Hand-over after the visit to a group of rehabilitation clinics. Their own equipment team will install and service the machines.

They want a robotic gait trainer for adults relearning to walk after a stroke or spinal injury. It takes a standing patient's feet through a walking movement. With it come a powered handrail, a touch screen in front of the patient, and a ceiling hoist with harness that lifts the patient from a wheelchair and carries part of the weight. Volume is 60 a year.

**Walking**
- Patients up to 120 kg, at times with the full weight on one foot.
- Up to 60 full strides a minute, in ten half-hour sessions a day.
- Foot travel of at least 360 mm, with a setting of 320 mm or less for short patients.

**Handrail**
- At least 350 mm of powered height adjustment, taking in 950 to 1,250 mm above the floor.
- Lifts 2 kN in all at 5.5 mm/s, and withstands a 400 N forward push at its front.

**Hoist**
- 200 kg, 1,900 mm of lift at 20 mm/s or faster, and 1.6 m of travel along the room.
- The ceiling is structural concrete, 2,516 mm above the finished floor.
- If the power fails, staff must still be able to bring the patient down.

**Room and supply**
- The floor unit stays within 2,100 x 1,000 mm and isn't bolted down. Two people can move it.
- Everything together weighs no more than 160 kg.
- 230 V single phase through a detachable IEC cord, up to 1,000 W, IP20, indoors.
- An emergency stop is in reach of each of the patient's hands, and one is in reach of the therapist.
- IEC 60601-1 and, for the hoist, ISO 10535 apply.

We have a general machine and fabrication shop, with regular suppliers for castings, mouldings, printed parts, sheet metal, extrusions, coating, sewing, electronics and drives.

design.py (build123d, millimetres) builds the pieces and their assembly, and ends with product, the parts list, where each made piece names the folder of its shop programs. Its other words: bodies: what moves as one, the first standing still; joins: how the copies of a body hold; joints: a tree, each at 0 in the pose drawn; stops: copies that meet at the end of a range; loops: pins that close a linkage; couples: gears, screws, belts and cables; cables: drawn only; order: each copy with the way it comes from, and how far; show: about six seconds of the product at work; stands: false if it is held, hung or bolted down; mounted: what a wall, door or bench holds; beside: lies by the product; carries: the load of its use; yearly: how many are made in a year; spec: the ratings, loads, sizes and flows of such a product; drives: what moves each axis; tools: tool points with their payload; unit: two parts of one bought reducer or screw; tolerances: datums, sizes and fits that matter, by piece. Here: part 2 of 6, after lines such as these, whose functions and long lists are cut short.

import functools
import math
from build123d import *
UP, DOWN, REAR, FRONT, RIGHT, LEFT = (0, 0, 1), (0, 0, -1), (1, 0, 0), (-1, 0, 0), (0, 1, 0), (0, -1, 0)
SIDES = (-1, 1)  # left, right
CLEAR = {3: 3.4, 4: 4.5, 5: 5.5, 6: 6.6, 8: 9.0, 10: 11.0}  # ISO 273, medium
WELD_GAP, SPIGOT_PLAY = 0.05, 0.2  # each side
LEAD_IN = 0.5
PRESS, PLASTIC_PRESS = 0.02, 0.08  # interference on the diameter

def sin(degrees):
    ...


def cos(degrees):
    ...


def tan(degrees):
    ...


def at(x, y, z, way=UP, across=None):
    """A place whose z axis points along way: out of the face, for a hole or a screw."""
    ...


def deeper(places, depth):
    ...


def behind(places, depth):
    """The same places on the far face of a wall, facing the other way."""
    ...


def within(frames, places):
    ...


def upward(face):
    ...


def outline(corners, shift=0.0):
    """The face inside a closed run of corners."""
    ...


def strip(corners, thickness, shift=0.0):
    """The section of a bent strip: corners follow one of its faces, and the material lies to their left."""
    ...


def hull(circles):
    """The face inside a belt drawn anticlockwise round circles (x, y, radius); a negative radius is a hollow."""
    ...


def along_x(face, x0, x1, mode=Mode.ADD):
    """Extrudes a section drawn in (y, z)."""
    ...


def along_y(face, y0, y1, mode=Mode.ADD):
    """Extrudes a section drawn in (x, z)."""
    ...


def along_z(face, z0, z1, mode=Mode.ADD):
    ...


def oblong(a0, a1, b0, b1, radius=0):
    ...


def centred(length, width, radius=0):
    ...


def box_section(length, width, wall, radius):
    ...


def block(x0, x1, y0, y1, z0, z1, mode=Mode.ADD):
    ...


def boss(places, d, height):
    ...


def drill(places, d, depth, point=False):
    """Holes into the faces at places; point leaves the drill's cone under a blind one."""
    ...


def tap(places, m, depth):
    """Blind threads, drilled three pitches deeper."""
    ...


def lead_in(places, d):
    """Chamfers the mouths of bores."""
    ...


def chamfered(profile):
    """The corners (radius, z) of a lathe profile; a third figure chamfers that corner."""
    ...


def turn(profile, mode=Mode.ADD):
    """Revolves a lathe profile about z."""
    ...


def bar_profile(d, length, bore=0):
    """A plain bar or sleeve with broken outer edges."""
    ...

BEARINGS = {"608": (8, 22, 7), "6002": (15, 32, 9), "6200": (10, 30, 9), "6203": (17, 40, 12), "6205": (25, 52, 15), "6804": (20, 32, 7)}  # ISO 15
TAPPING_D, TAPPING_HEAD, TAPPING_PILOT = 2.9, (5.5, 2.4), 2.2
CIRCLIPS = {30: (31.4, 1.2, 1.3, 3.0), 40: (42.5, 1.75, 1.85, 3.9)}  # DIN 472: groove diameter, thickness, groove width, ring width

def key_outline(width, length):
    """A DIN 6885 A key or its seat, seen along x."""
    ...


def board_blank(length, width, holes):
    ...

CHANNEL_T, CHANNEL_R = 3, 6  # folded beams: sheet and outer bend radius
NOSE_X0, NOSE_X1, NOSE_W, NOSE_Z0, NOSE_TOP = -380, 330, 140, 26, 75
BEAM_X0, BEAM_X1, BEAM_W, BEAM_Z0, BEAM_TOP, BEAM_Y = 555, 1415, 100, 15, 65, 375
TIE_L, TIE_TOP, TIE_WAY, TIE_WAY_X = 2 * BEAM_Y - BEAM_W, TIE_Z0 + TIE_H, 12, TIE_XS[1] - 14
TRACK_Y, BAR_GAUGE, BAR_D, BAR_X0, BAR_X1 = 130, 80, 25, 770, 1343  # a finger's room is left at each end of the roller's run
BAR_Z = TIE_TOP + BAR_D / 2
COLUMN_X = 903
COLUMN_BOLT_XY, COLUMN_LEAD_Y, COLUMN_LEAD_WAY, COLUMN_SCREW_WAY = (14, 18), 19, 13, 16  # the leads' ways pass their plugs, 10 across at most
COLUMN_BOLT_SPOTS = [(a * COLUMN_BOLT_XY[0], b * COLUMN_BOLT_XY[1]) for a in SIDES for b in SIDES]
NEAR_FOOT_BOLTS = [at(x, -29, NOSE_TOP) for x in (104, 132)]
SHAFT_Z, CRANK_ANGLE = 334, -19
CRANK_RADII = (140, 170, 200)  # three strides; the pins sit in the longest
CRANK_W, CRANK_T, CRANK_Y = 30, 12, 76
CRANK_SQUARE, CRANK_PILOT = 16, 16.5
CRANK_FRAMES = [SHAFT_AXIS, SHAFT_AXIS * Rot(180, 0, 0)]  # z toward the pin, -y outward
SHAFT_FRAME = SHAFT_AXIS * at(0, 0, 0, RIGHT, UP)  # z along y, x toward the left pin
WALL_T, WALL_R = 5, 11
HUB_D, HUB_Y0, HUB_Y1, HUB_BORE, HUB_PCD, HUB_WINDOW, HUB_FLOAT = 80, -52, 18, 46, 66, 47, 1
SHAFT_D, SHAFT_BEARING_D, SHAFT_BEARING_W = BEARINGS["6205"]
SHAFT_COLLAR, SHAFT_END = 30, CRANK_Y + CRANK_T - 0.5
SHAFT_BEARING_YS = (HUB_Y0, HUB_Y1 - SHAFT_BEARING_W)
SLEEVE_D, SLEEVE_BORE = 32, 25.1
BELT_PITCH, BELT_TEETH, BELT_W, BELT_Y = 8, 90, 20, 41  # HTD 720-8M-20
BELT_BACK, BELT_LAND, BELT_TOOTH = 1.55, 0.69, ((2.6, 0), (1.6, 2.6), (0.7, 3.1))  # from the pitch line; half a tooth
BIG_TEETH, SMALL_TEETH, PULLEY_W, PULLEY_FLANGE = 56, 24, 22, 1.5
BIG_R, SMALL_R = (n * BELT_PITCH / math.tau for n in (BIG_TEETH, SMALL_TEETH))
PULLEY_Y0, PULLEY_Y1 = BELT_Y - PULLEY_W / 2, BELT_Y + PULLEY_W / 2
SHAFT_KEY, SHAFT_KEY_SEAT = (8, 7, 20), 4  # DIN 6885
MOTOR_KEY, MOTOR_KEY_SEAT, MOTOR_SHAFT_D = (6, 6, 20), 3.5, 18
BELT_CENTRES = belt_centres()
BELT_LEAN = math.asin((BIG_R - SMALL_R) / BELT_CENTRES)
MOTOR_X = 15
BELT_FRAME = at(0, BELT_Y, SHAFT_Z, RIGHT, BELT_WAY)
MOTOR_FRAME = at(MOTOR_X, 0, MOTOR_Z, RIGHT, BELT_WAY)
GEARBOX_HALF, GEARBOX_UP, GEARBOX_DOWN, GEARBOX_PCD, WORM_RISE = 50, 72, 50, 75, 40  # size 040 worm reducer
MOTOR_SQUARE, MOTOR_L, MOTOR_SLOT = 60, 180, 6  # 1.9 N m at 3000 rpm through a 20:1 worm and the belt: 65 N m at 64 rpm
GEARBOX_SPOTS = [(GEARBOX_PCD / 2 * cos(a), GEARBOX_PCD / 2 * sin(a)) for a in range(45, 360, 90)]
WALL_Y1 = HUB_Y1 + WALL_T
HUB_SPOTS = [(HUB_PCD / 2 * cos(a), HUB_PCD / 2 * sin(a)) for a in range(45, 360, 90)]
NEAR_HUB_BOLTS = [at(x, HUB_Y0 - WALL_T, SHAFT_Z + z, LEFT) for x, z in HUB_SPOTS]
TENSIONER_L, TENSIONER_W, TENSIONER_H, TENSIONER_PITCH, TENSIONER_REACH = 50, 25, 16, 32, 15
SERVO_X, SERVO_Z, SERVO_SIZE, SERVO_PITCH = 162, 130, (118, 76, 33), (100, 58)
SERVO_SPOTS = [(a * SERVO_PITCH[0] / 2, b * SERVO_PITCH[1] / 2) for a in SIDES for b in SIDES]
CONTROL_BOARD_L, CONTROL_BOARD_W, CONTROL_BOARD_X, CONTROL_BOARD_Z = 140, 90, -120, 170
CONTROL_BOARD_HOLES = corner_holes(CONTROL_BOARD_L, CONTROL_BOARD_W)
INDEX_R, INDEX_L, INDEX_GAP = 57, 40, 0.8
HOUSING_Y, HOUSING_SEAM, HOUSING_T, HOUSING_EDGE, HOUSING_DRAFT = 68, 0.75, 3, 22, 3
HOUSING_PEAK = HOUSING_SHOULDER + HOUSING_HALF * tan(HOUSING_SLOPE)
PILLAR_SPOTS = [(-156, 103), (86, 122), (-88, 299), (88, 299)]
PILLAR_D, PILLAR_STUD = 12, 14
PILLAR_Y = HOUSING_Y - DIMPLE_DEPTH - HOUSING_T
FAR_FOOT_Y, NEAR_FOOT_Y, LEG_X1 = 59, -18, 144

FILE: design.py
def make_drive_leg():
    x1, y0 = LEG_X1, HUB_Y0 - WALL_T
    waist = MOTOR_X + GEARBOX_HALF + 5
    with BuildPart() as leg:
        along_x(strip([(y0, HOUSING_PEAK), (y0, NOSE_TOP, WALL_R), (NEAR_FOOT_Y, NOSE_TOP)], WALL_T), -HUB_D, x1)
        along_y(outline([(waist, NOSE_TOP), (x1, NOSE_TOP), (x1, 200, 60), (25, 385, 40), (-44, 385, 40), (-44, 290, 30), (waist, 222, 30)]), y0, NEAR_FOOT_Y, Mode.INTERSECT)
        drill(deeper(NEAR_FOOT_BOLTS, -WALL_T), CLEAR[6], WALL_T)
        drill(NEAR_HUB_BOLTS, CLEAR[6], WALL_T)
        drill([at(0, y0, SHAFT_Z, LEFT)], HUB_WINDOW, WALL_T)
        drill([at(PILLAR_SPOTS[1][0], y0, PILLAR_SPOTS[1][1], LEFT)], PILLAR_D + 3, WALL_T)
    return leg.part


HUB_L = HUB_Y1 - HUB_Y0
HUB_PROFILE = [(SHAFT_BEARING_D / 2, 0, LEAD_IN), (HUB_D / 2, 0, 1), (HUB_D / 2, HUB_L, 1), (SHAFT_BEARING_D / 2, HUB_L, LEAD_IN),
               (SHAFT_BEARING_D / 2, HUB_L - SHAFT_BEARING_W - HUB_FLOAT), (HUB_BORE / 2, HUB_L - SHAFT_BEARING_W - HUB_FLOAT),
               (HUB_BORE / 2, SHAFT_BEARING_W), (SHAFT_BEARING_D / 2, SHAFT_BEARING_W)]


def make_bearing_hub():
    with BuildPart() as hub:
        turn(HUB_PROFILE)
        tap([at(x, y, z, way) for x, y in HUB_SPOTS for z, way in ((0, DOWN), (HUB_L, UP))], 6, 13)
    return hub.part


CRANKSHAFT_PROFILE = [(0, -SHAFT_END), (SHAFT_D / 2, -SHAFT_END, LEAD_IN), (SHAFT_D / 2, SHAFT_BEARING_YS[0] + SHAFT_BEARING_W), (SHAFT_COLLAR / 2, SHAFT_BEARING_YS[0] + SHAFT_BEARING_W),
                      (SHAFT_COLLAR / 2, SHAFT_BEARING_YS[1]), (SHAFT_D / 2, SHAFT_BEARING_YS[1]), (SHAFT_D / 2, SHAFT_END, LEAD_IN), (0, SHAFT_END)]
SQUARE_START, SQUARE_FIT, SHAFT_TAP = CRANK_Y - 1, 0.04, (8, 20)
SHAFT_KEY_Z = BELT_Y - SHAFT_KEY[2] / 2


def make_crankshaft():
    with BuildPart() as shaft:
        turn(CRANKSHAFT_PROFILE)
        for z0, z1 in ((-SHAFT_END, -SQUARE_START), (SQUARE_START, SHAFT_END)):
            along_z(Face(centred(SHAFT_COLLAR, SHAFT_COLLAR).outer_wire(), [centred(CRANK_SQUARE - SQUARE_FIT, CRANK_SQUARE - SQUARE_FIT).outer_wire()]), z0, z1, Mode.SUBTRACT)
        along_x(Pos(0, SHAFT_KEY_Z) * key_outline(SHAFT_KEY[0], SHAFT_KEY[2]), SHAFT_D / 2 - SHAFT_KEY_SEAT, SHAFT_D, Mode.SUBTRACT)
        tap([at(0, 0, -SHAFT_END, DOWN), at(0, 0, SHAFT_END)], *SHAFT_TAP)
    return shaft.part


CRANK_SLEEVE_PROFILE = bar_profile(SLEEVE_D, CRANK_Y - PULLEY_Y1, SLEEVE_BORE)
PULLEY_SLEEVE_PROFILE = bar_profile(SLEEVE_D, PULLEY_Y0 - HUB_Y1, SLEEVE_BORE)


def make_crank_sleeve():
    with BuildPart() as sleeve:
        turn(CRANK_SLEEVE_PROFILE)
    return sleeve.part


def make_pulley_sleeve():
    with BuildPart() as sleeve:
        turn(PULLEY_SLEEVE_PROFILE)
    return sleeve.part


PIN_M = 10
CRANK_OUTLINE = oblong(-CRANK_W / 2, CRANK_RADII[-1] + CRANK_W / 2, -CRANK_W / 2, CRANK_W / 2, CRANK_W / 2)


def make_crank():
    with BuildPart() as crank:
        along_z(CRANK_OUTLINE, 0, CRANK_T)
        drill([at(0, 0, CRANK_T)], CRANK_PILOT, CRANK_T)
        along_z(centred(CRANK_SQUARE, CRANK_SQUARE), 0, CRANK_T, Mode.SUBTRACT)
        drill([at(r, 0, CRANK_T) for r in CRANK_RADII], PIN_M, CRANK_T)  # M10
    return crank.part


TENSIONER_HOLES = [at(s * TENSIONER_PITCH / 2, 0, 0, RIGHT) for s in SIDES]


def make_belt_tensioner():
    with BuildPart() as bar:
        along_x(oblong(-TENSIONER_W, 0, -TENSIONER_H / 2, TENSIONER_H / 2), -TENSIONER_L / 2, TENSIONER_L / 2)
        tap(TENSIONER_HOLES, 6, 13)
        drill([at(0, -TENSIONER_REACH, TENSIONER_H / 2)], 6, TENSIONER_H)  # M6
    return bar.part


LONG_PILLAR_L, SHORT_PILLAR_L, PILLAR_TAP = PILLAR_Y + HUB_Y1, PILLAR_Y - WALL_Y1, (5, 12)
LONG_PILLAR_PROFILE = bar_profile(PILLAR_D, LONG_PILLAR_L)
SHORT_PILLAR_PROFILE = [(0, -PILLAR_STUD), (2.5, -PILLAR_STUD, LEAD_IN), (2.5, -2), (1.9, -2), (1.9, 0), (PILLAR_D / 2, 0, LEAD_IN), (PILLAR_D / 2, SHORT_PILLAR_L, LEAD_IN), (0, SHORT_PILLAR_L)]


def make_long_pillar():
    with BuildPart() as pillar:
        turn(LONG_PILLAR_PROFILE)
        tap([at(0, 0, 0, DOWN), at(0, 0, LONG_PILLAR_L)], *PILLAR_TAP)
    return pillar.part


def make_short_pillar():
    with BuildPart() as pillar:
        turn(SHORT_PILLAR_PROFILE)
        tap([at(0, 0, SHORT_PILLAR_L)], *PILLAR_TAP)
    return pillar.part


def make_control_board():
    with BuildPart() as board:
        board_blank(CONTROL_BOARD_L, CONTROL_BOARD_W, CONTROL_BOARD_HOLES)
    return board.part


def belt_point(s, h):
    """The point s along the belt, clockwise from where it leaves the crank pulley, and h outside its pitch line."""
    run, wrap = BELT_CENTRES * math.cos(BELT_LEAN), SMALL_R * (math.pi - 2 * BELT_LEAN)
    out = Vector(math.sin(BELT_LEAN), math.cos(BELT_LEAN))
    if s < run:
        return out * (BIG_R + h) + Vector(out.Y, -out.X) * s
    if s < run + wrap:
        return Vector(BELT_CENTRES, 0) + out.rotate(Axis.Z, -math.degrees((s - run) / SMALL_R)) * (SMALL_R + h)
    out = Vector(out.X, -out.Y)
    if s < 2 * run + wrap:
        return Vector(BELT_CENTRES, 0) + out * (SMALL_R + h) + Vector(out.Y, -out.X) * (s - run - wrap)
    return out.rotate(Axis.Z, -math.degrees((s - 2 * run - wrap) / BIG_R)) * (BIG_R + h)


def make_drive_belt():
    tooth = [(-u, depth) for u, depth in BELT_TOOTH] + list(BELT_TOOTH[::-1])
    teeth = Wire.make_polygon([belt_point((k + 0.5) * BELT_PITCH + u, -BELT_LAND - depth) for k in range(BELT_TEETH) for u, depth in tooth])
    with BuildPart() as belt:
        along_z(hull([(0, 0, BIG_R + BELT_BACK), (BELT_CENTRES, 0, SMALL_R + BELT_BACK)]), -BELT_W / 2, BELT_W / 2)
        along_z(upward(Face(teeth)), -BELT_W / 2, BELT_W / 2, Mode.SUBTRACT)
    return belt.part


def pulley_rim(teeth, phase, d, key, seat):
    """An HTD 8M wheel with a keyed bore; phase is the angle of one groove."""
    r, flank = teeth * BELT_PITCH / math.tau - BELT_LAND - 0.1, [(u + 0.25, depth * 1.08) for u, depth in BELT_TOOTH]
    groove = [(-u, depth) for u, depth in flank] + flank[::-1]
    rim = [Vector(r - depth, 0).rotate(Axis.Z, phase + 360 * (k + u / BELT_PITCH) / teeth) for k in range(teeth) for u, depth in groove]
    along_z(upward(Face(Wire.make_polygon(rim))), PULLEY_Y0, PULLEY_Y1)
    drill([at(0, 0, HOUSING_Y)], d, HOUSING_Y)
    block(0, d / 2 - seat + key[1] + 0.3, -key[0] / 2, key[0] / 2, 0, HOUSING_Y, Mode.SUBTRACT)


def groove_angle(frame, s):
    """Where the belt's tooth number s lies, seen from a pulley's frame."""
    spot = (frame.inverse() * BELT_FRAME * Pos(belt_point((s + 0.5) * BELT_PITCH, 0))).position
    return math.degrees(math.atan2(spot.Y, spot.X))


def make_crank_pulley():
    with BuildPart() as pulley:
        pulley_rim(BIG_TEETH, groove_angle(SHAFT_FRAME, BELT_TEETH - 5), SHAFT_D, SHAFT_KEY, SHAFT_KEY_SEAT)
        turn([(24, PULLEY_Y1), (26, BELT_Y), (BIG_R - 13, BELT_Y), (BIG_R - 11, PULLEY_Y1)], Mode.SUBTRACT)
        drill([at(INDEX_R, 0, PULLEY_Y1)], 12, PULLEY_W)  # index hole
    return pulley.part


def make_motor_pulley():
    with BuildPart() as pulley:
        boss([at(0, 0, PULLEY_Y0 - PULLEY_FLANGE), at(0, 0, PULLEY_Y1)], 2 * SMALL_R + 5, PULLEY_FLANGE)
        pulley_rim(SMALL_TEETH, groove_angle(MOTOR_FRAME, round(BELT_CENTRES / BELT_PITCH) + 4), MOTOR_SHAFT_D, MOTOR_KEY, MOTOR_KEY_SEAT)
    return pulley.part


MOTOR_Y = (HUB_Y0 + HUB_Y1) / 2
MOTOR_SHAFT_END, MOTOR_COLLAR = PULLEY_Y1 + PULLEY_FLANGE - 0.5, 24


def make_gear_motor():
    """Worm reducer with its servo motor, brake and encoder; the origin lies on the output's axis."""
    face, end = -GEARBOX_HALF - 14, -GEARBOX_HALF - MOTOR_L
    with BuildPart() as case:
        along_y(oblong(-GEARBOX_HALF, GEARBOX_HALF, -GEARBOX_DOWN, GEARBOX_UP, 10), HUB_Y0 + 4, HUB_Y1 - 4)
        boss([at(0, HUB_Y0, 0, RIGHT)], GEARBOX_PCD + 13, HUB_L)
        boss([at(-GEARBOX_HALF, MOTOR_Y, WORM_RISE, FRONT)], 48, 14)
        along_x(Pos(MOTOR_Y, WORM_RISE) * centred(MOTOR_SQUARE, MOTOR_SQUARE, 7), end + 26, face)
        boss([at(end, MOTOR_Y, WORM_RISE, REAR)], MOTOR_SQUARE - 6, 26)  # encoder
        for x in (face - 45, end + 40):
            block(x - 10, x + 10, MOTOR_Y - 10, MOTOR_Y + 10, WORM_RISE - MOTOR_SQUARE / 2 - 12, WORM_RISE)  # plugs
        drill([at(x, HUB_Y1, z, RIGHT) for x, z in GEARBOX_SPOTS], 6, 11)  # M6
        drill([at(0, HUB_Y1, 0, RIGHT)], MOTOR_COLLAR + 0.1, HUB_L - 8)
    return case.part


def make_gear_motor_shaft():
    z0, z1 = HUB_Y0 + 8.1, PULLEY_Y0 - PULLEY_FLANGE
    with BuildPart() as shaft:
        turn([(0, z0), (MOTOR_COLLAR / 2, z0), (MOTOR_COLLAR / 2, z1), (MOTOR_SHAFT_D / 2, z1), (MOTOR_SHAFT_D / 2, MOTOR_SHAFT_END, LEAD_IN), (0, MOTOR_SHAFT_END)])
        along_x(Pos(0, SHAFT_KEY_Z) * key_outline(MOTOR_KEY[0], MOTOR_KEY[2]), MOTOR_SHAFT_D / 2 - MOTOR_KEY_SEAT, MOTOR_SHAFT_D, Mode.SUBTRACT)
        drill([at(0, 0, MOTOR_SHAFT_END)], 6, 16)  # M6
    return shaft.part


def make_servo_drive():
    length, width, height = SERVO_SIZE
    with BuildPart() as case:
        along_z(centred(length, width, 2), 0, height)
        with Locations((0, 8, height)), GridLocations(9, 1, 11, 1):
            Box(5, width - 24, 10, mode=Mode.SUBTRACT)  # fins
        block(-length / 2 + 10, length / 2 - 10, -width / 2 + 2, -width / 2 + 14, height, height + 8)  # terminals
        drill([at(x, y, 0, DOWN) for x, y in SERVO_SPOTS], 4, 8)  # M4
    return case.part


def make_barrel_sensor(length):
    """A sensor in an M8 x 1 barrel; its face lies on z = 0."""
    with BuildPart() as sensor:
        turn([(0, -length), (4, -length, 1), (4, 0, 0.5), (0, 0)])
    return sensor.part


# ---------------------------------------------------------------- rods, rollers and foot carriers
# In a rod's frame the origin is the crank pin and x runs back along the tube.

ROD_W, ROD_H, ROD_WALL, ROD_R, ROD_Z, ROD_X0, ROD_X1 = 60, 30, 2, 4, -17, 60, 945
ROD_TOP, ROD_LOW = ROD_Z + ROD_H / 2, ROD_Z - ROD_H / 2
ROLLER_X, ROLLER_DROP, ROLLER_Z = 1070, 120, 84  # the axle in the rod's frame, and its height over the floor
ROLLER_R, ROLLER_W, ROLLER_BORE, FORK_GAP, FORK_T = 35, 74, 26, 84, 5


def rod_frame(side, crank):
    pin = (crank * Pos(0, 0, CRANK_RADII[-1])).position
    slope = math.asin((pin.Z - ROLLER_Z) / math.hypot(ROLLER_X, ROLLER_DROP)) - math.atan2(ROLLER_DROP, ROLLER_X)
    return Pos(pin.X, side * TRACK_Y, pin.Z) * Rot(0, math.degrees(slope), 0)


ROD_FRAMES = [rod_frame(s, crank) for s, crank in zip(SIDES, CRANK_FRAMES)]
ROLLER_FRAMES = within(ROD_FRAMES, [at(ROLLER_X, 0, -ROLLER_DROP, RIGHT)])

HEAD_NOSE, HEAD_TOP, HEAD_CREST = -35, 36, 16
HEAD_OUTLINE = [(HEAD_NOSE, ROD_LOW, 5), (ROD_X0, ROD_LOW), (ROD_X0, ROD_TOP), (ROD_X0 - 5, ROD_TOP, 11), (HEAD_CREST, HEAD_TOP, 26), (HEAD_NOSE, HEAD_TOP, 12)]
SPIGOT_W, SPIGOT_H, SPIGOT_R, SPIGOT_L = ROD_W - 2 * ROD_WALL - 0.5, ROD_H - 2 * ROD_WALL - 0.4, 3, 55
PIN_D, PIN_BEARING_D, PIN_BEARING_W = BEARINGS["6203"]
HEAD_LAND, HEAD_ROOM, HEAD_ROOM_DEPTH, HEAD_EYE = 4, 32, 14, 14
PIN_BEARING_IN = HEAD_LAND + CIRCLIPS[PIN_BEARING_D][2]  # from the head's inner face
HEAD_SEAT_DEPTH = PIN_BEARING_IN + 2 * PIN_BEARING_W
HEAD_SCREWS = [at(ROD_X0 + x, 0, ROD_LOW, DOWN) for x in (15, 40)]
PIN_FRAMES = within(CRANK_FRAMES, [at(0, -CRANK_Y - CRANK_T, CRANK_RADII[-1], LEFT)])  # z outward from the crank's face
PIN_GAP = TRACK_Y - ROD_W / 2 - CRANK_Y - CRANK_T
PIN_SEAT = PIN_GAP + PIN_BEARING_IN
PIN_END, PIN_COLLAR, PIN_NECK, PIN_FLATS, PIN_TAP = PIN_SEAT + 2 * PIN_BEARING_W - 0.3, 27, 22, 22, (8, 16)

TAIL_L, FORK_SCREW_XS = 68, (ROD_X1 + 17, ROD_X1 + 53)
FORK_OUTLINE = [(FORK_SCREW_XS[0], ROD_Z, 16), (FORK_SCREW_XS[0] + 22, -72, 24), (ROLLER_X, -ROLLER_DROP, 19), (FORK_SCREW_XS[1], ROD_Z, 16)]
FORK_SPOTS = [(x, ROD_Z) for x in FORK_SCREW_XS] + [(ROLLER_X, -ROLLER_DROP)]
FORK_SCREWS = [at(x, s * (FORK_GAP / 2 + FORK_T), ROD_Z, (0, s, 0)) for s in SIDES for x in FORK_SCREW_XS]
AXLE_SCREWS = within(ROD_FRAMES, [at(ROLLER_X, s * (FORK_GAP / 2 + FORK_T), -ROLLER_DROP, (0, s, 0)) for s in SIDES])
ROLLER_BEARING = BEARINGS["6002"]
KEEPER_HALF, KEEPER_WEB, KEEPER_PLAY, KEEPER_EYE = 44, 6, 0.5, 14
KEEPER_FRAMES = [Pos(frame.position) for frame in ROLLER_FRAMES]
ROLLER_SEAT, ROLLER_SEAT_D = ROLLER_W / 2 - ROLLER_BEARING[2] - 0.5, ROLLER_BEARING[1] - PLASTIC_PRESS

RISER_W, RISER_H, RISER_XS, RISER_BOLT_Y = 30, 20, (745, 922), 16
PLATE_X0, PLATE_X1, PLATE_W, PLATE_T, PLATE_LIP, PLATE_R = 695, 995, 130, 4, 28, 8
PLATE_TOP = ROD_TOP + RISER_H + PLATE_T
LIP_X0, LIP_X1, LIP_SCREW_Z, TREAD_T = PLATE_X0 + 18, PLATE_X1 - 52, PLATE_TOP - 19, 4
PLATE_BOLTS = [at(x, s * RISER_BOLT_Y, PLATE_TOP) for x in RISER_XS for s in SIDES]
PLATE_NUTS = behind(PLATE_BOLTS, PLATE_TOP - ROD_LOW)
CRUSH_D, CRUSH_SLEEVES = 10, [at(RISER_XS[0], s * RISER_BOLT_Y, ROD_LOW + ROD_WALL) for s in SIDES]  # keep the bolts from squashing the tube
STRAP_W, STRAP_T, STRAP_TAIL = 50, 2, 105
CHAFE_Z, CHAFE_BAR, CHAFE_SLOT = 16, 3.5, (STRAP_W + 1, 6)  # the ring that each foot strap is drawn through
TOE_STRAP, INSTEP_STRAP = (762, 82), (822, 104)  # x, height over the plate
STRAP_SCREWS = [at(x, s * (PLATE_W / 2 + STRAP_T), LIP_SCREW_Z, (0, s, 0)) for x, _ in (TOE_STRAP, INSTEP_STRAP) for s in SIDES]
STRAP_NUTS = behind(STRAP_SCREWS, STRAP_T + PLATE_T)
HEEL_R, HEEL_WALL, HEEL_H, HEEL_LEG, HEEL_X, HEEL_LEAN, HEEL_FOOT = 61, 4, 104, 26, PLATE_X1 - 63, 18, (12, 12)
HEEL_SCREWS = [at(HEEL_X + (HEEL_R - 7) * cos(a), (HEEL_R - 7) * sin(a), PLATE_TOP - PLATE_T, DOWN) for a in (-62, 0, 62)]
ANKLE_X, ANKLE_Z, ANKLE_T, ANKLE_SCREW_XS = 968, 170, 6, (868, 918)
ANKLE_SCREWS = [[at(x, s * (PLATE_W / 2 + ANKLE_T), LIP_SCREW_Z, (0, s, 0)) for x in ANKLE_SCREW_XS] for s in (1, -1)]  # on the inner side
ANKLE_SEATS = [at(ANKLE_X, s * PLATE_W / 2, ANKLE_Z, (0, -s, 0), UP) for s in (1, -1)]  # z toward the leg
STRUT_LEANS, STRUT_RANGE = (28, 22), (-50, 30)  # back from square to the footplate; in the swing the plate tips 18 toe-up and the shin leans 44 forward of it
STRUT_T, STRUT_L, STRUT_R, STRUT_W, STRUT_PAD = 8, 246, 21, 20, 34
FRICTION_RING, PIVOT_D, PIVOT_HEAD, PIVOT_STUD = (10.5, 20, 1), 10, (42, 5), 16
STOP_PIN, STOP_PIN_R = (6, 20), 14  # ends the strut's swing and keeps the pivot from turning
ANKLE_FRAMES = [rod * seat for rod, seat in zip(ROD_FRAMES, ANKLE_SEATS)]
STRUT_FRAMES = [ankle * Rot(0, 0, s * lean) * Pos(0, 0, FRICTION_RING[2]) for ankle, s, lean in zip(ANKLE_FRAMES, SIDES, STRUT_LEANS)]
STOP_PIN_ANGLE = 180 + sum(STRUT_RANGE) / 2
CUFF_X, CUFF_H, CUFF_T, CUFF_LEG, CUFF_PITCH, CUFF_WRAP, LINER_T = 182, 84, 3, 32, 62, 125, 6
CUFF_R, CUFF_TAB, CUFF_SLOT = 59, 22, (40, 5)  # the shin strap is drawn through the slot in the cuff's free edge
CUFF_FRAMES = [strut * at(CUFF_X, s * CUFF_LEG / 2, STRUT_T + CUFF_R, (s, 0, 0), (0, s, 0)) for strut, s in zip(STRUT_FRAMES, SIDES)]  # x toward the calf
CUFF_SPOTS = [at(-CUFF_LEG / 2, -(CUFF_R - CUFF_T), s * CUFF_PITCH / 2, RIGHT) for s in (-1, 0, 1)]  # the middle one clears the tip of the strap's screw
CUFF_HOLES = CUFF_SPOTS[::2]
SHIN_STRAP_W, SHIN_STRAP_L, SHIN_STRAP_DROOP = 38, 105, (0, 48)  # the straps stand open, folded in four: 385 from the screw, 260 of it round the shin
SHIN_STRAP_FRAMES = [strut * at(CUFF_X, 0, 0, DOWN, (-sin(droop), -s * cos(droop), 0)) for strut, s, droop in zip(STRUT_FRAMES, SIDES, SHIN_STRAP_DROOP)]


SPIGOT_SECTION, SPIGOT_CHAMFER = [(a * SPIGOT_W / 2, ROD_Z + b * SPIGOT_H / 2, SPIGOT_R) for a, b in ((-1, -1), (1, -1), (1, 1), (-1, 1))], 1


def spigot(root, way):
    """The plug that enters a rod's tube, with a chamfer on its tip."""
    neck = root + way * (SPIGOT_L - SPIGOT_CHAMFER)
    along_x(outline(SPIGOT_SECTION), *sorted((root, neck)))
    loft([Plane.YZ.offset(neck + way * rise) * outline(SPIGOT_SECTION, rise) for rise in (0, SPIGOT_CHAMFER)], ruled=True)


def make_left_rod_head():
    inner = at(0, ROD_W / 2, 0, RIGHT)
    groove, _, groove_w, _ = CIRCLIPS[PIN_BEARING_D]
    with BuildPart() as head:
        along_y(outline(HEAD_OUTLINE), -ROD_W / 2, ROD_W / 2)
        spigot(ROD_X0, 1)
        drill([inner], PIN_BEARING_D, HEAD_SEAT_DEPTH)
        lead_in([inner], PIN_BEARING_D)
        drill(deeper([inner], HEAD_LAND), groove, groove_w)
        drill([inner], HEAD_ROOM, HEAD_SEAT_DEPTH + HEAD_ROOM_DEPTH)
        drill([inner], HEAD_EYE, ROD_W)
        tap(deeper(HEAD_SCREWS, (ROD_H - SPIGOT_H) / 2), 6, 16)
    return head.part


def make_right_rod_head():
    with BuildPart() as head:
        add(mirror(make_left_rod_head(), Plane.XZ, mode=Mode.PRIVATE))
    return head.part


def make_rod_tube():
    with BuildPart() as tube:
        along_x(Pos(0, ROD_Z) * box_section(ROD_W, ROD_H, ROD_WALL, ROD_R), ROD_X0, ROD_X1)
        drill(HEAD_SCREWS, CLEAR[6], ROD_WALL)
        drill(PLATE_NUTS, CLEAR[6], ROD_H)
        drill(deeper(CRUSH_SLEEVES, ROD_WALL - ROD_H), CRUSH_D + 0.2, ROD_WALL)
    return tube.part


CRUSH_SLEEVE_PROFILE = bar_profile(CRUSH_D, ROD_H - ROD_WALL, CLEAR[6])


def make_crush_sleeve():
    with BuildPart() as sleeve:
        turn(CRUSH_SLEEVE_PROFILE)
    return sleeve.part


def make_rod_tail():
    with BuildPart() as tail:
        along_x(Pos(0, ROD_Z) * centred(FORK_GAP, ROD_H), ROD_X1, ROD_X1 + TAIL_L)
        spigot(ROD_X1, -1)
        drill(PLATE_NUTS[2:], CLEAR[6], ROD_H)
        tap([at(x, s * FORK_GAP / 2, ROD_Z, (0, s, 0)) for x in FORK_SCREW_XS for s in SIDES], 8, 18)
    return tail.part


def make_fork_plate():
    with BuildPart() as plate:
        along_y(hull(FORK_OUTLINE), -FORK_T / 2, FORK_T / 2)
        drill([at(x, FORK_T / 2, z, RIGHT) for x, z in FORK_SPOTS], CLEAR[8], FORK_T)
    return plate.part


THREAD_RELIEF, RELIEF_D = 2, 7.8  # of an M10 stud
CRANK_PIN_PROFILE = [(0, -CRANK_T), (PIN_M / 2, -CRANK_T, 1), (PIN_M / 2, -THREAD_RELIEF), (RELIEF_D / 2, -THREAD_RELIEF), (RELIEF_D / 2, 0), (PIN_COLLAR / 2, 0, LEAD_IN),
                     (PIN_COLLAR / 2, PIN_GAP - 2, LEAD_IN), (PIN_NECK / 2, PIN_GAP - 2), (PIN_NECK / 2, PIN_SEAT), (PIN_D / 2, PIN_SEAT), (PIN_D / 2, PIN_END, LEAD_IN), (0, PIN_END)]
PIN_FLAT_Z = 2


def make_crank_pin():
    with BuildPart() as pin:
        turn(CRANK_PIN_PROFILE)
        for s in SIDES:
            along_z(Pos(s * (PIN_FLATS / 2 + 5), 0) * centred(10, PIN_COLLAR), PIN_FLAT_Z, PIN_GAP, Mode.SUBTRACT)  # spanner flats
        tap([at(0, 0, PIN_END)], *PIN_TAP)
    return pin.part


# The roller's two hollow flanks ride on the bars of its track and touch them at 45 degrees.
ROLLER_HOLLOW = BAR_D / 2 + 1
HOLLOW_R, HOLLOW_Y = (v + (ROLLER_HOLLOW - BAR_D / 2) * sin(45) for v in (ROLLER_Z - BAR_Z, BAR_GAUGE / 2))  # the hollow's centre
ROLLER_RIM = HOLLOW_R - math.sqrt(ROLLER_HOLLOW ** 2 - (HOLLOW_Y - ROLLER_W / 2 + LEAD_IN) ** 2)
ROLLER_HALF = [(ROLLER_R, HOLLOW_Y - math.sqrt(ROLLER_HOLLOW ** 2 - (HOLLOW_R - ROLLER_R) ** 2)), (ROLLER_RIM, ROLLER_W / 2 - LEAD_IN), (ROLLER_RIM - LEAD_IN, ROLLER_W / 2),
               (ROLLER_SEAT_D / 2, ROLLER_W / 2, LEAD_IN), (ROLLER_SEAT_D / 2, ROLLER_SEAT), (ROLLER_BORE / 2, ROLLER_SEAT)]
ROLLER_PROFILE = ROLLER_HALF + [(p[0], -p[1], *p[2:]) for p in ROLLER_HALF[::-1]]
AXLE_COLLAR, AXLE_CLEAR, AXLE_TAP = 19, ROLLER_BEARING[0] + 0.2, (8, 17)
ROLLER_AXLE_PROFILE = bar_profile(ROLLER_BEARING[0], FORK_GAP)
ROLLER_SPACER_PROFILE = bar_profile(AXLE_COLLAR, 2 * ROLLER_SEAT, AXLE_CLEAR)
ROLLER_BUSH_D, ROLLER_BUSH_PLAY, ROLLER_BUSH_Y = 20, 0.1, ROLLER_SEAT + ROLLER_BEARING[2]  # between each inner ring and the fork, in the keeper's eye
ROLLER_BUSH_L = FORK_GAP / 2 - ROLLER_BUSH_Y - ROLLER_BUSH_PLAY
ROLLER_BUSH_PROFILE = [(AXLE_CLEAR / 2, 0), (ROLLER_BUSH_D / 2, 0, LEAD_IN), (ROLLER_BUSH_D / 2, ROLLER_BUSH_L), (AXLE_CLEAR / 2, ROLLER_BUSH_L)]
ROLLER_BUSHES = within(ROD_FRAMES, [at(ROLLER_X, s * ROLLER_BUSH_Y, -ROLLER_DROP, (0, s, 0)) for s in SIDES])


def make_track_roller():
    with BuildPart() as roller:
        with BuildSketch(Plane.XZ):
            add(outline(chamfered(ROLLER_PROFILE)))
            with Locations(*[(HOLLOW_R, s * HOLLOW_Y) for s in SIDES]):
                Circle(ROLLER_HOLLOW, mode=Mode.SUBTRACT)
        revolve(axis=Axis.Z)
    return roller.part


def make_roller_axle():
    with BuildPart() as axle:
        turn(ROLLER_AXLE_PROFILE)
        tap([at(0, 0, 0, DOWN), at(0, 0, FORK_GAP)], *AXLE_TAP)
    return axle.part


def make_roller_spacer():
    with BuildPart() as spacer:
        turn(ROLLER_SPACER_PROFILE)
    return spacer.part


def make_roller_bush():
    with BuildPart() as bush:
        turn(ROLLER_BUSH_PROFILE)
    return bush.part


def make_roller_keeper():
    """A guard round the roller; both its ends hook under the bars, so that a foot can't lift the rod off its track."""
    half, bars, low, top = FORK_GAP / 2 - KEEPER_PLAY, BAR_Z - ROLLER_Z, TIE_TOP + 1.5 - ROLLER_Z, -12
    with BuildPart() as keeper:
        along_y(outline([(-KEEPER_HALF, low), (KEEPER_HALF, low), (KEEPER_HALF, top, 5), (0, KEEPER_EYE + 4, KEEPER_EYE + 4), (-KEEPER_HALF, top, 5)]), -half, half)
        along_z(centred(2 * (KEEPER_HALF - KEEPER_WEB), ROLLER_W + 2 * KEEPER_PLAY, 1), low, ROLLER_R, Mode.SUBTRACT)
        drill([at(KEEPER_HALF, s * BAR_GAUGE / 2, bars, REAR) for s in SIDES], BAR_D + 2 * KEEPER_PLAY, 2 * KEEPER_HALF)
        block(KEEPER_WEB - KEEPER_HALF, KEEPER_HALF - KEEPER_WEB, -half, half, low, bars + BAR_D / 2 + 1, Mode.SUBTRACT)
        drill([at(0, half, 0, RIGHT)], ROLLER_BUSH_D + KEEPER_PLAY, 2 * half)
    return keeper.part


def make_plate_riser():
    with BuildPart() as riser:
        along_y(oblong(-RISER_W / 2, RISER_W / 2, 0, RISER_H), -ROD_W / 2, ROD_W / 2)
        drill([at(0, s * RISER_BOLT_Y, RISER_H) for s in SIDES], CLEAR[6], RISER_H)
    return riser.part


SOLE_HALF = PLATE_W / 2 - PLATE_R


def make_footplate():
    half = PLATE_W / 2
    with BuildPart() as plate:
        along_z(outline([(PLATE_X0, -SOLE_HALF, 16), (PLATE_X1, -SOLE_HALF, 48), (PLATE_X1, SOLE_HALF, 48), (PLATE_X0, SOLE_HALF, 16)]), PLATE_TOP - PLATE_T, PLATE_TOP)
        along_x(strip([(half, PLATE_TOP - PLATE_LIP), (half, PLATE_TOP, PLATE_R), (-half, PLATE_TOP, PLATE_R), (-half, PLATE_TOP - PLATE_LIP)], PLATE_T), LIP_X0, LIP_X1)
        drill(PLATE_BOLTS, CLEAR[6], PLATE_T)
        drill(HEEL_SCREWS, CLEAR[3], PLATE_T)
        drill(deeper(STRAP_SCREWS, STRAP_T), CLEAR[5], PLATE_T)
        drill(deeper(ANKLE_SCREWS[0] + ANKLE_SCREWS[1], ANKLE_T), CLEAR[6], PLATE_T)
    return plate.part


def make_foot_tread():
    half = HEEL_R - 13
    with BuildPart() as tread:
        along_z(outline([(PLATE_X0 + 1, 1 - SOLE_HALF, 15), (HEEL_X - 70, 1 - SOLE_HALF, 60), (HEEL_X - HEEL_LEG, -half, 60), (HEEL_X + half, -half, half), (HEEL_X + half, half, half),
                         (HEEL_X - HEEL_LEG, half, 60), (HEEL_X - 70, SOLE_HALF - 1, 60), (PLATE_X0 + 1, SOLE_HALF - 1, 15)]), PLATE_TOP, PLATE_TOP + TREAD_T)
        drill(deeper(PLATE_BOLTS, -TREAD_T), 13, TREAD_T)
    return tread.part


def horseshoe(radius, leg):
    """Corners of a U that opens toward -x, anticlockwise."""
    return [(-leg, -radius), (radius, -radius, radius), (radius, radius, radius), (-leg, radius)]


def make_heel_support():
    width, height = HEEL_FOOT
    with BuildPart() as heel:
        along_z(strip(horseshoe(HEEL_R, HEEL_LEG), width), 0, height)
        extrude(Plane.XY.offset(height) * strip(horseshoe(HEEL_R, HEEL_LEG), HEEL_WALL), amount=(HEEL_H - height) / cos(HEEL_LEAN), dir=(sin(HEEL_LEAN), 0, cos(HEEL_LEAN)))
        along_y(outline([(-HEEL_LEG, 40), (30, HEEL_H + 1, 30), (55, HEEL_H + 1), (55, 2 * HEEL_H), (-HEEL_LEG, 2 * HEEL_H)]), -HEEL_R - 1, HEEL_R + 1, Mode.SUBTRACT)
        along_x(oblong(-44, 44, 36, 76, 18), 0, 2 * HEEL_R, Mode.SUBTRACT)  # window for the heel
        drill([Pos(-HEEL_X, 0, PLATE_T - PLATE_TOP) * p for p in HEEL_SCREWS], TAPPING_PILOT, height - 2)
    return heel.part


def foot_strap(height):
    """Hook-and-loop webbing, screwed to the lip at +y only. It runs over the foot and out through the chafe at -y; its free end hangs open, and is pulled up and closed on the strap's back."""
    half, low, tip, hang = PLATE_W / 2 + STRAP_T, -PLATE_LIP - 4, -PLATE_LIP - 4 - STRAP_TAIL, PLATE_W / 2 + 4.5 * STRAP_T
    along_x(strip([(half, low), (half, height, 55), (-PLATE_W / 2, height, 55), (-PLATE_W / 2, CHAFE_Z, STRAP_T), (-hang, CHAFE_Z, 2 * STRAP_T), (-hang, tip)], STRAP_T), -STRAP_W / 2, STRAP_W / 2)
    edge = [(14, tip), (14, low - 20), (STRAP_W / 2, low), (STRAP_W / 2, height)]
    along_y(outline(edge + [(-x, z) for x, z in edge[::-1]]), -hang, half, Mode.INTERSECT)
    drill([at(0, half, LIP_SCREW_Z - PLATE_TOP, RIGHT)], CLEAR[5], STRAP_T)

def make_strap_chafe():
    length, width = CHAFE_SLOT
    half, middle, eye = length / 2 + CHAFE_BAR, CHAFE_Z - STRAP_T / 2, LIP_SCREW_Z - PLATE_TOP
    top, waist = middle + width / 2 + CHAFE_BAR, middle - width / 2 - CHAFE_BAR
    with BuildPart() as chafe:
        along_y(outline([(-10, eye - 9, 6), (10, eye - 9, 6), (half, waist, 4), (half, top, 4), (-half, top, 4), (-half, waist, 4)]), -STRAP_T, 0)
        along_y(Pos(0, middle) * centred(length, width, 0.5), -STRAP_T, 0, Mode.SUBTRACT)
        drill([at(0, 0, eye, RIGHT)], CLEAR[5], STRAP_T)
    return chafe.part


def make_toe_strap():
    with BuildPart() as strap:
        foot_strap(TOE_STRAP[1])
    return strap.part


def make_instep_strap():
    with BuildPart() as strap:
        foot_strap(INSTEP_STRAP[1])
    return strap.part


def make_ankle_bracket():
    x0, x1 = ANKLE_SCREW_XS
    with BuildPart() as bracket:
        along_y(hull([(x0, LIP_SCREW_Z, 11), (x1, LIP_SCREW_Z, 11), (ANKLE_X, ANKLE_Z, STRUT_R + 2), (x0 + 42, 112, 22)]), -ANKLE_T / 2, ANKLE_T / 2)
        drill([at(x, ANKLE_T / 2, LIP_SCREW_Z, RIGHT) for x in ANKLE_SCREW_XS], CLEAR[6], ANKLE_T)
        drill([at(ANKLE_X, ANKLE_T / 2, ANKLE_Z, RIGHT)], PIVOT_D + 0.2, ANKLE_T)
        drill([at(ANKLE_X + STOP_PIN_R * sin(STOP_PIN_ANGLE), ANKLE_T / 2, ANKLE_Z + STOP_PIN_R * cos(STOP_PIN_ANGLE), RIGHT)], STOP_PIN[0] - PRESS, ANKLE_T)
    return bracket.part


def make_shin_strut():
    swing, pad_x = (STRUT_RANGE[1] - STRUT_RANGE[0]) / 2, CUFF_X - CUFF_H / 2
    with BuildPart() as strut:
        with BuildSketch():
            add(hull([(0, 0, STRUT_R + 3), (58, 0, STRUT_W / 2)]))
            add(outline([(0, -STRUT_W / 2), (pad_x - 15, -STRUT_W / 2, 20), (pad_x, -STRUT_PAD / 2, 20), (STRUT_L, -STRUT_PAD / 2, 6),
                         (STRUT_L, STRUT_PAD / 2, 6), (pad_x, STRUT_PAD / 2, 20), (pad_x - 15, STRUT_W / 2, 20), (0, STRUT_W / 2)]))
            Circle(PIVOT_D / 2 + 0.1, mode=Mode.SUBTRACT)
            SlotArc(Edge.make_circle(STOP_PIN_R, start_angle=180 - swing, end_angle=180 + swing), STOP_PIN[0] + 0.2, mode=Mode.SUBTRACT)
            with Locations(*[(CUFF_X + s * CUFF_PITCH / 2, 0) for s in (-1, 0, 1)]):
                Circle(5 / 2, mode=Mode.SUBTRACT)  # M5
        extrude(amount=STRUT_T)
    return strut.part


STOP_PIN_HOLE = STOP_PIN[0] + 0.2
PIVOT_GRIP = STRUT_T + FRICTION_RING[2] + ANKLE_T - 0.5
PIVOT_PROFILE = [(0, -PIVOT_GRIP - PIVOT_STUD), (4, -PIVOT_GRIP - PIVOT_STUD, 0.8), (4, -PIVOT_GRIP - 2), (3.1, -PIVOT_GRIP - 2), (3.1, -PIVOT_GRIP), (PIVOT_D / 2, -PIVOT_GRIP),
                 (PIVOT_D / 2, 0), (PIVOT_HEAD[0] / 2, 0), (PIVOT_HEAD[0] / 2, PIVOT_HEAD[1], 2.5), (0, PIVOT_HEAD[1])]


def make_ankle_pivot():
    with BuildPart() as pivot:
        turn(PIVOT_PROFILE)
        drill([at(STOP_PIN_R, 0, PIVOT_HEAD[1])], STOP_PIN_HOLE, PIVOT_HEAD[1])
    return pivot.part


def calf_curve(radius, tab=0):
    """Corners of a J that runs from the strut round the back of the calf, and straight on by tab."""
    reach = radius * tan(CUFF_WRAP / 2)
    return [(-CUFF_LEG, -radius), (reach, -radius, radius), (reach + (reach + tab) * cos(CUFF_WRAP), (reach + tab) * sin(CUFF_WRAP) - radius)]


def make_shin_cuff():
    with BuildPart() as cuff:
        along_z(strip(calf_curve(CUFF_R, CUFF_TAB), CUFF_T), -CUFF_H / 2, CUFF_H / 2)
        extrude(at(*calf_curve(CUFF_R, CUFF_TAB / 2 - 1)[-1], 0, (sin(CUFF_WRAP), -cos(CUFF_WRAP), 0), UP) * centred(*CUFF_SLOT, 2), amount=-CUFF_T, mode=Mode.SUBTRACT)
        drill(CUFF_SPOTS, CLEAR[5], CUFF_T)
    return cuff.part


def make_cuff_liner():
    with BuildPart() as liner:
        along_z(strip(calf_curve(CUFF_R - CUFF_T), LINER_T), -CUFF_H / 2, CUFF_H / 2)
        drill(deeper(CUFF_HOLES, -LINER_T), 12, LINER_T)
    return liner.part


def make_shin_strap():
    """Hook-and-loop webbing: in use it runs round the shin, through the cuff's slot and back on to itself."""
    fold, near, far = 2 * STRAP_T, 14, SHIN_STRAP_L
    folds = [(-near, 0), (far, 0, fold), (far, 2 * fold, fold), (near, 2 * fold, STRAP_T), (near, 3 * fold, STRAP_T), (far, 3 * fold, fold), (far, 5 * fold, fold), (near, 5 * fold)]
    with BuildPart() as strap:
        along_y(strip(folds, STRAP_T), -SHIN_STRAP_W / 2, SHIN_STRAP_W / 2)
        drill([at(0, 0, STRAP_T)], CLEAR[5], STRAP_T)
    return strap.part

# ---------------------------------------------------------------- lifting columns and handrail
# A column's frame lies on the floor under its axis

COLUMN_FRAMES = [Pos(COLUMN_X, s * BEAM_Y, 0) for s in SIDES]
LIFT_RANGE, LIFT_LEAD = (-300, 100), 3
OUTER, OUTER_TOP, INNER, COLUMN_WALL, COLUMN_R = (50, 60), 650, (40, 50), 2, 4  # precision tube EN 10305-5, its seam in the middle of the face at -y
COLUMN_BASE_T = 10
COLUMN_FLOOR = BEAM_TOP + COLUMN_BASE_T
INNER_Z0, SLEEVE_Z0, SLEEVE_TOP, SLEEVE_SECTION, SLEEVE_WALL, SLEEVE_R = COLUMN_FLOOR - LIFT_RANGE[0], 978, 1166, (50, 60), 4, 8
SLEEVE_CAP, SLEEVE_CAP_T = (74, 66), 5
SLEEVE_SCREW_Y, SLEEVE_SCREW_ZS = 17, (995, 1055)
SLEEVE_X = (SLEEVE_SECTION[0] - INNER[0]) / 2 - SLEEVE_WALL  # the screws clamp the front walls of sleeve and inner column on the blocks
SLEEVE_FRAMES = within(COLUMN_FRAMES, [Pos(SLEEVE_X, 0, 0)])
SLEEVE_SCREWS = [at(SLEEVE_X - SLEEVE_SECTION[0] / 2, s * SLEEVE_SCREW_Y, z, FRONT) for z in SLEEVE_SCREW_ZS for s in SIDES]
GLIDE_D, GLIDE_T, GLIDE_PEG, GLIDE_PEG_L, GLIDE_IN = 10, 2.7, 6, 1.8, 9  # glides are faced, and bushes sintered, to the sizes measured on each batch of coated tube
LOWER_GLIDES = [at(w[0] * INNER[0] / 2 + w[1] * s * (INNER[0] / 2 - GLIDE_IN), w[1] * INNER[1] / 2 + w[0] * s * (INNER[1] / 2 - GLIDE_IN), INNER_Z0 + 14, w)
                for w in (REAR, RIGHT, FRONT, LEFT) for s in SIDES]
BUSH_L, BUSH_FLANGE, BUSH_PLAY, BUSH_GLUE = 30, 3, 0.3, 0.1  # play and glue: each side
BLOCK_PLAY = 0.5  # behind and at each side
BLOCK, BLOCK_X = (INNER[0] - 2 * COLUMN_WALL - BLOCK_PLAY, INNER[1] - 2 * COLUMN_WALL - 2 * BLOCK_PLAY, 3), -BLOCK_PLAY / 2
THRUST_Z0, THRUST_H, THRUST_LAND, THRUST_BORE = 984, 20, 4, 24
SPINDLE_JOURNAL, THRUST_D, THRUST_W = BEARINGS["6200"]
THRUST_BEARING_Z = THRUST_Z0 + THRUST_LAND + CIRCLIPS[THRUST_D][2]
LIFT_MOTOR_Z, LIFT_MOTOR_D, LIFT_MOTOR_L, LIFT_GEAR_L, LIFT_MOTOR_BOSS, LIFT_MOTOR_PCD, LIFT_SHAFT = 1037, 32, 110.5, 39.5, (19, 2.5), 26, (8, 20, 7)
MOUNT_FLOOR, MOUNT_H, LEAD_SLOT = 5, 32, (7, 6)
MOUNT_Z0 = LIFT_MOTOR_Z - MOUNT_FLOOR
LIFT_MOTOR_SCREWS = [at(LIFT_MOTOR_PCD / 2 * cos(a), LIFT_MOTOR_PCD / 2 * sin(a), MOUNT_Z0, DOWN) for a in range(45, 360, 90)]
PEG_SCREWS = [at(0, INNER[1] / 2, z, RIGHT) for z in (THRUST_Z0 + 10, MOUNT_Z0 + 12)]
COUPLING_D, COUPLING_L = 16, 30
COUPLING_Z = THRUST_BEARING_Z + THRUST_W
COUPLING_SCREW_ZS = (9, 24)
SPINDLE_FLAT = (4, COUPLING_SCREW_ZS[0] + 2.2)  # ends just above the set screw, which so holds the spindle against a pull
COUPLING_SCREWS = [at(COUPLING_D / 2, 0, COUPLING_Z + z, REAR) for z in COUPLING_SCREW_ZS]
SPINDLE_D, SPINDLE_COLLAR, NUT_D, NUT_L, NUT_TOP, NUT_SOCKET = 14, (16.4, 5), 26, 40, 674, 12
NUT_TUBE_D, NUT_TUBE_WALL, NUT_TUBE_PITCH, NUT_PLUG_H, NUT_PLUG_SPIGOT = 22, 2.5, 1.5, 14, 8
NUT_TUBE_Z0, NUT_TUBE_TOP = COLUMN_FLOOR + NUT_PLUG_H, NUT_TOP - NUT_L + NUT_SOCKET
CLOCK_PIN, CLOCK_PIN_X, CLOCK_PIN_IN = (3, 12), 8, 7  # keeps the nut tube from turning on the base
REED_Z, REED, REED_Y, MAGNET = OUTER_TOP - 20, (4, 2.2, 20), INNER[1] / 2 + 0.6, (6, 3)  # the reed switch lies in the wall of the guide bush
LIMIT_MAGNETS = [at(0, INNER[1] / 2, REED_Z - end, RIGHT) for end in LIFT_RANGE]
# The motor's lead is a spiral cable round the nut tube: 26 turns, 117 long when closed, in a room of 130 to 530; it is 33 across, in a bore of 36.
SPIRAL_CORD, SPIRAL_R, LEAD_TIE_Z, LEAD_TIE, LEAD_TIE_PITCH = 4.5, 14.25, INNER_Z0 + 135, (1, 2.5), 6
LEAD_Y = -(INNER[1] - SPIRAL_CORD) / 2 + COLUMN_WALL + 0.2
LEAD_TIE_HOLES = [at(s * LEAD_TIE_PITCH / 2, -INNER[1] / 2, LEAD_TIE_Z, LEFT) for s in SIDES]
# An emergency stop under each hand, beside its sleeve
HAND_STOP_BOX, HAND_STOP_X, HAND_STOP_Z, HAND_STOP_SEAT, HAND_STOP_WAY = (40, 40, 60), 11, 1075, 12, 8
HAND_STOP_INLET = at(HAND_STOP_X, SLEEVE_SECTION[1] / 2, HAND_STOP_Z, RIGHT)
HAND_STOP_HOLES = [Pos(0, 0, s * 21) * HAND_STOP_INLET for s in SIDES]
HAND_STOP_TOP = Pos(HAND_STOP_X + HAND_STOP_BOX[0] / 2 - 6, (SLEEVE_SECTION[1] + HAND_STOP_BOX[1]) / 2, HAND_STOP_Z + HAND_STOP_BOX[2] / 2)
# A third one, for the therapist, on a post at the front of the right side beam, outside the handrail's path
STOP_POST_X, STOP_POST_Y, STOP_POST_W, STOP_POST_TOP, STOP_FOOT = 615, 392, 40, 961, (80, 84, 8)
STOP_POST = Pos(STOP_POST_X, STOP_POST_Y, 0)
STOP_POST_SEAT = Pos(-HAND_STOP_X, (STOP_POST_W - SLEEVE_SECTION[1]) / 2, STOP_POST_TOP - HAND_STOP_Z - HAND_STOP_BOX[2] / 2)  # a column's frame, seen from the post
STOP_FOOT_SPOTS = [(a * 31, b * 33) for a in SIDES for b in SIDES]
STOP_POST_BOLTS = [at(STOP_POST_X + x, BEAM_Y + y, BEAM_TOP + STOP_FOOT[2]) for x, y in STOP_FOOT_SPOTS]
STOP_POST_NUTS = behind(STOP_POST_BOLTS, STOP_FOOT[2] + CHANNEL_T)
HAND_STOP_FRAMES = COLUMN_FRAMES + [STOP_POST * STOP_POST_SEAT]

RAIL_D, RAIL_WALL, RAIL_R, RAIL_Z, GRIP_Z = 32, 3, 80, 1210, 912
BOW_X, BOW_Y, DROP_X, GRIP_X = 545, 185, 1178, 1440
RAIL_HALF = [(BOW_X, BOW_Y, RAIL_Z), (BOW_X + BEAM_Y - BOW_Y, BEAM_Y, RAIL_Z), (DROP_X, BEAM_Y, RAIL_Z), (DROP_X, BEAM_Y, GRIP_Z), (GRIP_X, BEAM_Y, GRIP_Z)]
HANDRAIL_PATH = [(x, -y, z) for x, y, z in RAIL_HALF[::-1]] + RAIL_HALF
RAIL_POST_D, RAIL_POST_PITCH, RAIL_POST_H = 22, 46, 28
RAIL_POST_Z = SLEEVE_TOP + SLEEVE_CAP_T


def make_outer_column():
    with BuildPart() as tube:
        along_z(box_section(*OUTER, COLUMN_WALL, COLUMN_R), BEAM_TOP, OUTER_TOP)
    return tube.part


def make_column_base():
    notch = COLUMN_LEAD_WAY + 3.5
    with BuildPart() as base:
        along_z(centred(*(v - 2 * COLUMN_WALL - 2 * WELD_GAP for v in OUTER), COLUMN_R - COLUMN_WALL), 0, COLUMN_BASE_T)
        drill([at(x, y, COLUMN_BASE_T) for x, y in COLUMN_BOLT_SPOTS], 6, COLUMN_BASE_T)  # M6
        drill([at(0, 0, COLUMN_BASE_T)], CLEAR[8], COLUMN_BASE_T)
        drill([at(CLOCK_PIN_X, 0, COLUMN_BASE_T)], CLOCK_PIN[0] + 0.3, COLUMN_BASE_T)
        for s in SIDES:
            along_z(Pos(0, s * (COLUMN_LEAD_Y + notch / 2)) * centred(notch, 2 * notch, notch / 2), 0, COLUMN_BASE_T, Mode.SUBTRACT)  # for the leads
    return base.part


def make_inner_column():
    with BuildPart() as tube:
        along_z(box_section(*INNER, COLUMN_WALL, COLUMN_R), INNER_Z0, SLEEVE_TOP)
        drill(LOWER_GLIDES, GLIDE_PEG, COLUMN_WALL)
        drill(deeper(SLEEVE_SCREWS, SLEEVE_WALL) + PEG_SCREWS, CLEAR[5], COLUMN_WALL + 1)
        drill(LIMIT_MAGNETS, MAGNET[0] + 0.1, COLUMN_WALL)
        drill(LEAD_TIE_HOLES, LEAD_TIE[1] + 0.5, COLUMN_WALL)
        drill(deeper([HAND_STOP_INLET], (SLEEVE_SECTION[1] - INNER[1]) / 2), HAND_STOP_WAY + 1, COLUMN_WALL)
    return tube.part


GLIDE_PROFILE = [(0, -GLIDE_PEG_L), ((GLIDE_PEG + PLASTIC_PRESS) / 2, -GLIDE_PEG_L, 0.3), ((GLIDE_PEG + PLASTIC_PRESS) / 2, 0), (GLIDE_D / 2, 0), (GLIDE_D / 2, GLIDE_T, 0.4), (0, GLIDE_T)]


def make_lower_glide():
    with BuildPart() as glide:
        turn(GLIDE_PROFILE)
    return glide.part


def make_guide_bush():
    """Lines the mouth of the outer column."""
    inside = COLUMN_WALL + BUSH_GLUE
    with BuildPart() as bush:
        along_z(centred(*OUTER, COLUMN_R), 0, BUSH_FLANGE)
        along_z(centred(*(v - 2 * inside for v in OUTER), COLUMN_R - inside), -BUSH_L, 0)
        along_z(centred(*(v + 2 * BUSH_PLAY for v in INNER), COLUMN_R + BUSH_PLAY), -BUSH_L, BUSH_FLANGE, Mode.SUBTRACT)
        block(-REED[0] / 2 - BUSH_GLUE, REED[0] / 2 + BUSH_GLUE, 0, OUTER[1] / 2, -BUSH_L, REED_Z + REED[2] / 2 - OUTER_TOP, Mode.SUBTRACT)
    return bush.part


def column_block(z0, height, screw_z, peg):
    """A block that fills the inner column, with a way for the motor's lead."""
    along_z(Pos(BLOCK_X, 0) * centred(*BLOCK), z0, z0 + height)
    along_z(Pos(0, -BLOCK[1] / 2) * centred(LEAD_SLOT[0], 2 * LEAD_SLOT[1], LEAD_SLOT[0] / 2), z0, z0 + height, Mode.SUBTRACT)
    tap([at(BLOCK_X - BLOCK[0] / 2, s * SLEEVE_SCREW_Y, screw_z, FRONT) for s in SIDES], 5, 7.5)
    drill(deeper([peg], (INNER[1] - BLOCK[1]) / 2), 5, BLOCK[1] / 2)  # M5


def make_thrust_block():
    groove, _, groove_w, _ = CIRCLIPS[THRUST_D]
    with BuildPart() as part:
        column_block(THRUST_Z0, THRUST_H, SLEEVE_SCREW_ZS[0], PEG_SCREWS[0])
        drill([at(0, 0, THRUST_Z0, DOWN)], THRUST_D, COUPLING_Z - THRUST_Z0)
        lead_in([at(0, 0, THRUST_Z0, DOWN)], THRUST_D)
        drill([at(0, 0, THRUST_Z0 + THRUST_LAND, DOWN)], groove, groove_w)
        drill([at(0, 0, THRUST_Z0, DOWN)], THRUST_BORE, THRUST_H)
    return part.part


MOUNT_BORE = LIFT_MOTOR_D + 0.3


def make_motor_mount():
    with BuildPart() as mount:
        column_block(MOUNT_Z0, MOUNT_H, SLEEVE_SCREW_ZS[1], PEG_SCREWS[1])
        drill([at(0, 0, MOUNT_Z0 + MOUNT_H)], MOUNT_BORE, MOUNT_H - MOUNT_FLOOR)
        lead_in([at(0, 0, MOUNT_Z0 + MOUNT_H)], MOUNT_BORE)
        block(-LEAD_SLOT[0] / 2, LEAD_SLOT[0] / 2, -BLOCK[1] / 2, 0, LIFT_MOTOR_Z, MOUNT_Z0 + MOUNT_H, Mode.SUBTRACT)
        drill([at(0, 0, LIFT_MOTOR_Z)], LIFT_MOTOR_BOSS[0] + 0.1, MOUNT_FLOOR)
        drill(LIFT_MOTOR_SCREWS, CLEAR[3], MOUNT_FLOOR)
    return mount.part


COUPLING_PROFILE = bar_profile(COUPLING_D, COUPLING_L, LIFT_SHAFT[0])


def make_spindle_coupling():
    with BuildPart() as coupling:
        turn(COUPLING_PROFILE)
        drill([at(COUPLING_D / 2, 0, z, REAR) for z in COUPLING_SCREW_ZS], 4, COUPLING_D / 2)  # M4
    return coupling.part


NUT_TUBE_BORE = NUT_TUBE_D - 2 * NUT_TUBE_WALL
NUT_TUBE_PROFILE = [(NUT_TUBE_BORE / 2, NUT_TUBE_Z0), (NUT_TUBE_D / 2, NUT_TUBE_Z0, LEAD_IN), (NUT_TUBE_D / 2, NUT_TUBE_TOP, 1), (NUT_TUBE_BORE / 2, NUT_TUBE_TOP)]


def make_nut_tube():
    with BuildPart() as tube:
        turn(NUT_TUBE_PROFILE)
    return tube.part


NUT_PLUG_PROFILE = [(0, 0), (NUT_TUBE_D / 2, 0, LEAD_IN), (NUT_TUBE_D / 2, NUT_PLUG_H), (NUT_TUBE_BORE / 2 - SPIGOT_PLAY, NUT_PLUG_H),
                    (NUT_TUBE_BORE / 2 - SPIGOT_PLAY, NUT_PLUG_H + NUT_PLUG_SPIGOT, LEAD_IN), (0, NUT_PLUG_H + NUT_PLUG_SPIGOT)]
NUT_PLUG_TAP = (8, 12)


def make_nut_tube_plug():
    with BuildPart() as plug:
        turn(NUT_PLUG_PROFILE)
        tap([at(0, 0, 0, DOWN)], *NUT_PLUG_TAP)
        drill([at(CLOCK_PIN_X, 0, 0, DOWN)], CLOCK_PIN[0], CLOCK_PIN_IN + 0.5, point=True)
    return plug.part


def shaft_flat(z0, z1):
    block(LIFT_SHAFT[2] - LIFT_SHAFT[0] / 2, LIFT_SHAFT[0], -LIFT_SHAFT[0], LIFT_SHAFT[0], z0, z1, Mode.SUBTRACT)
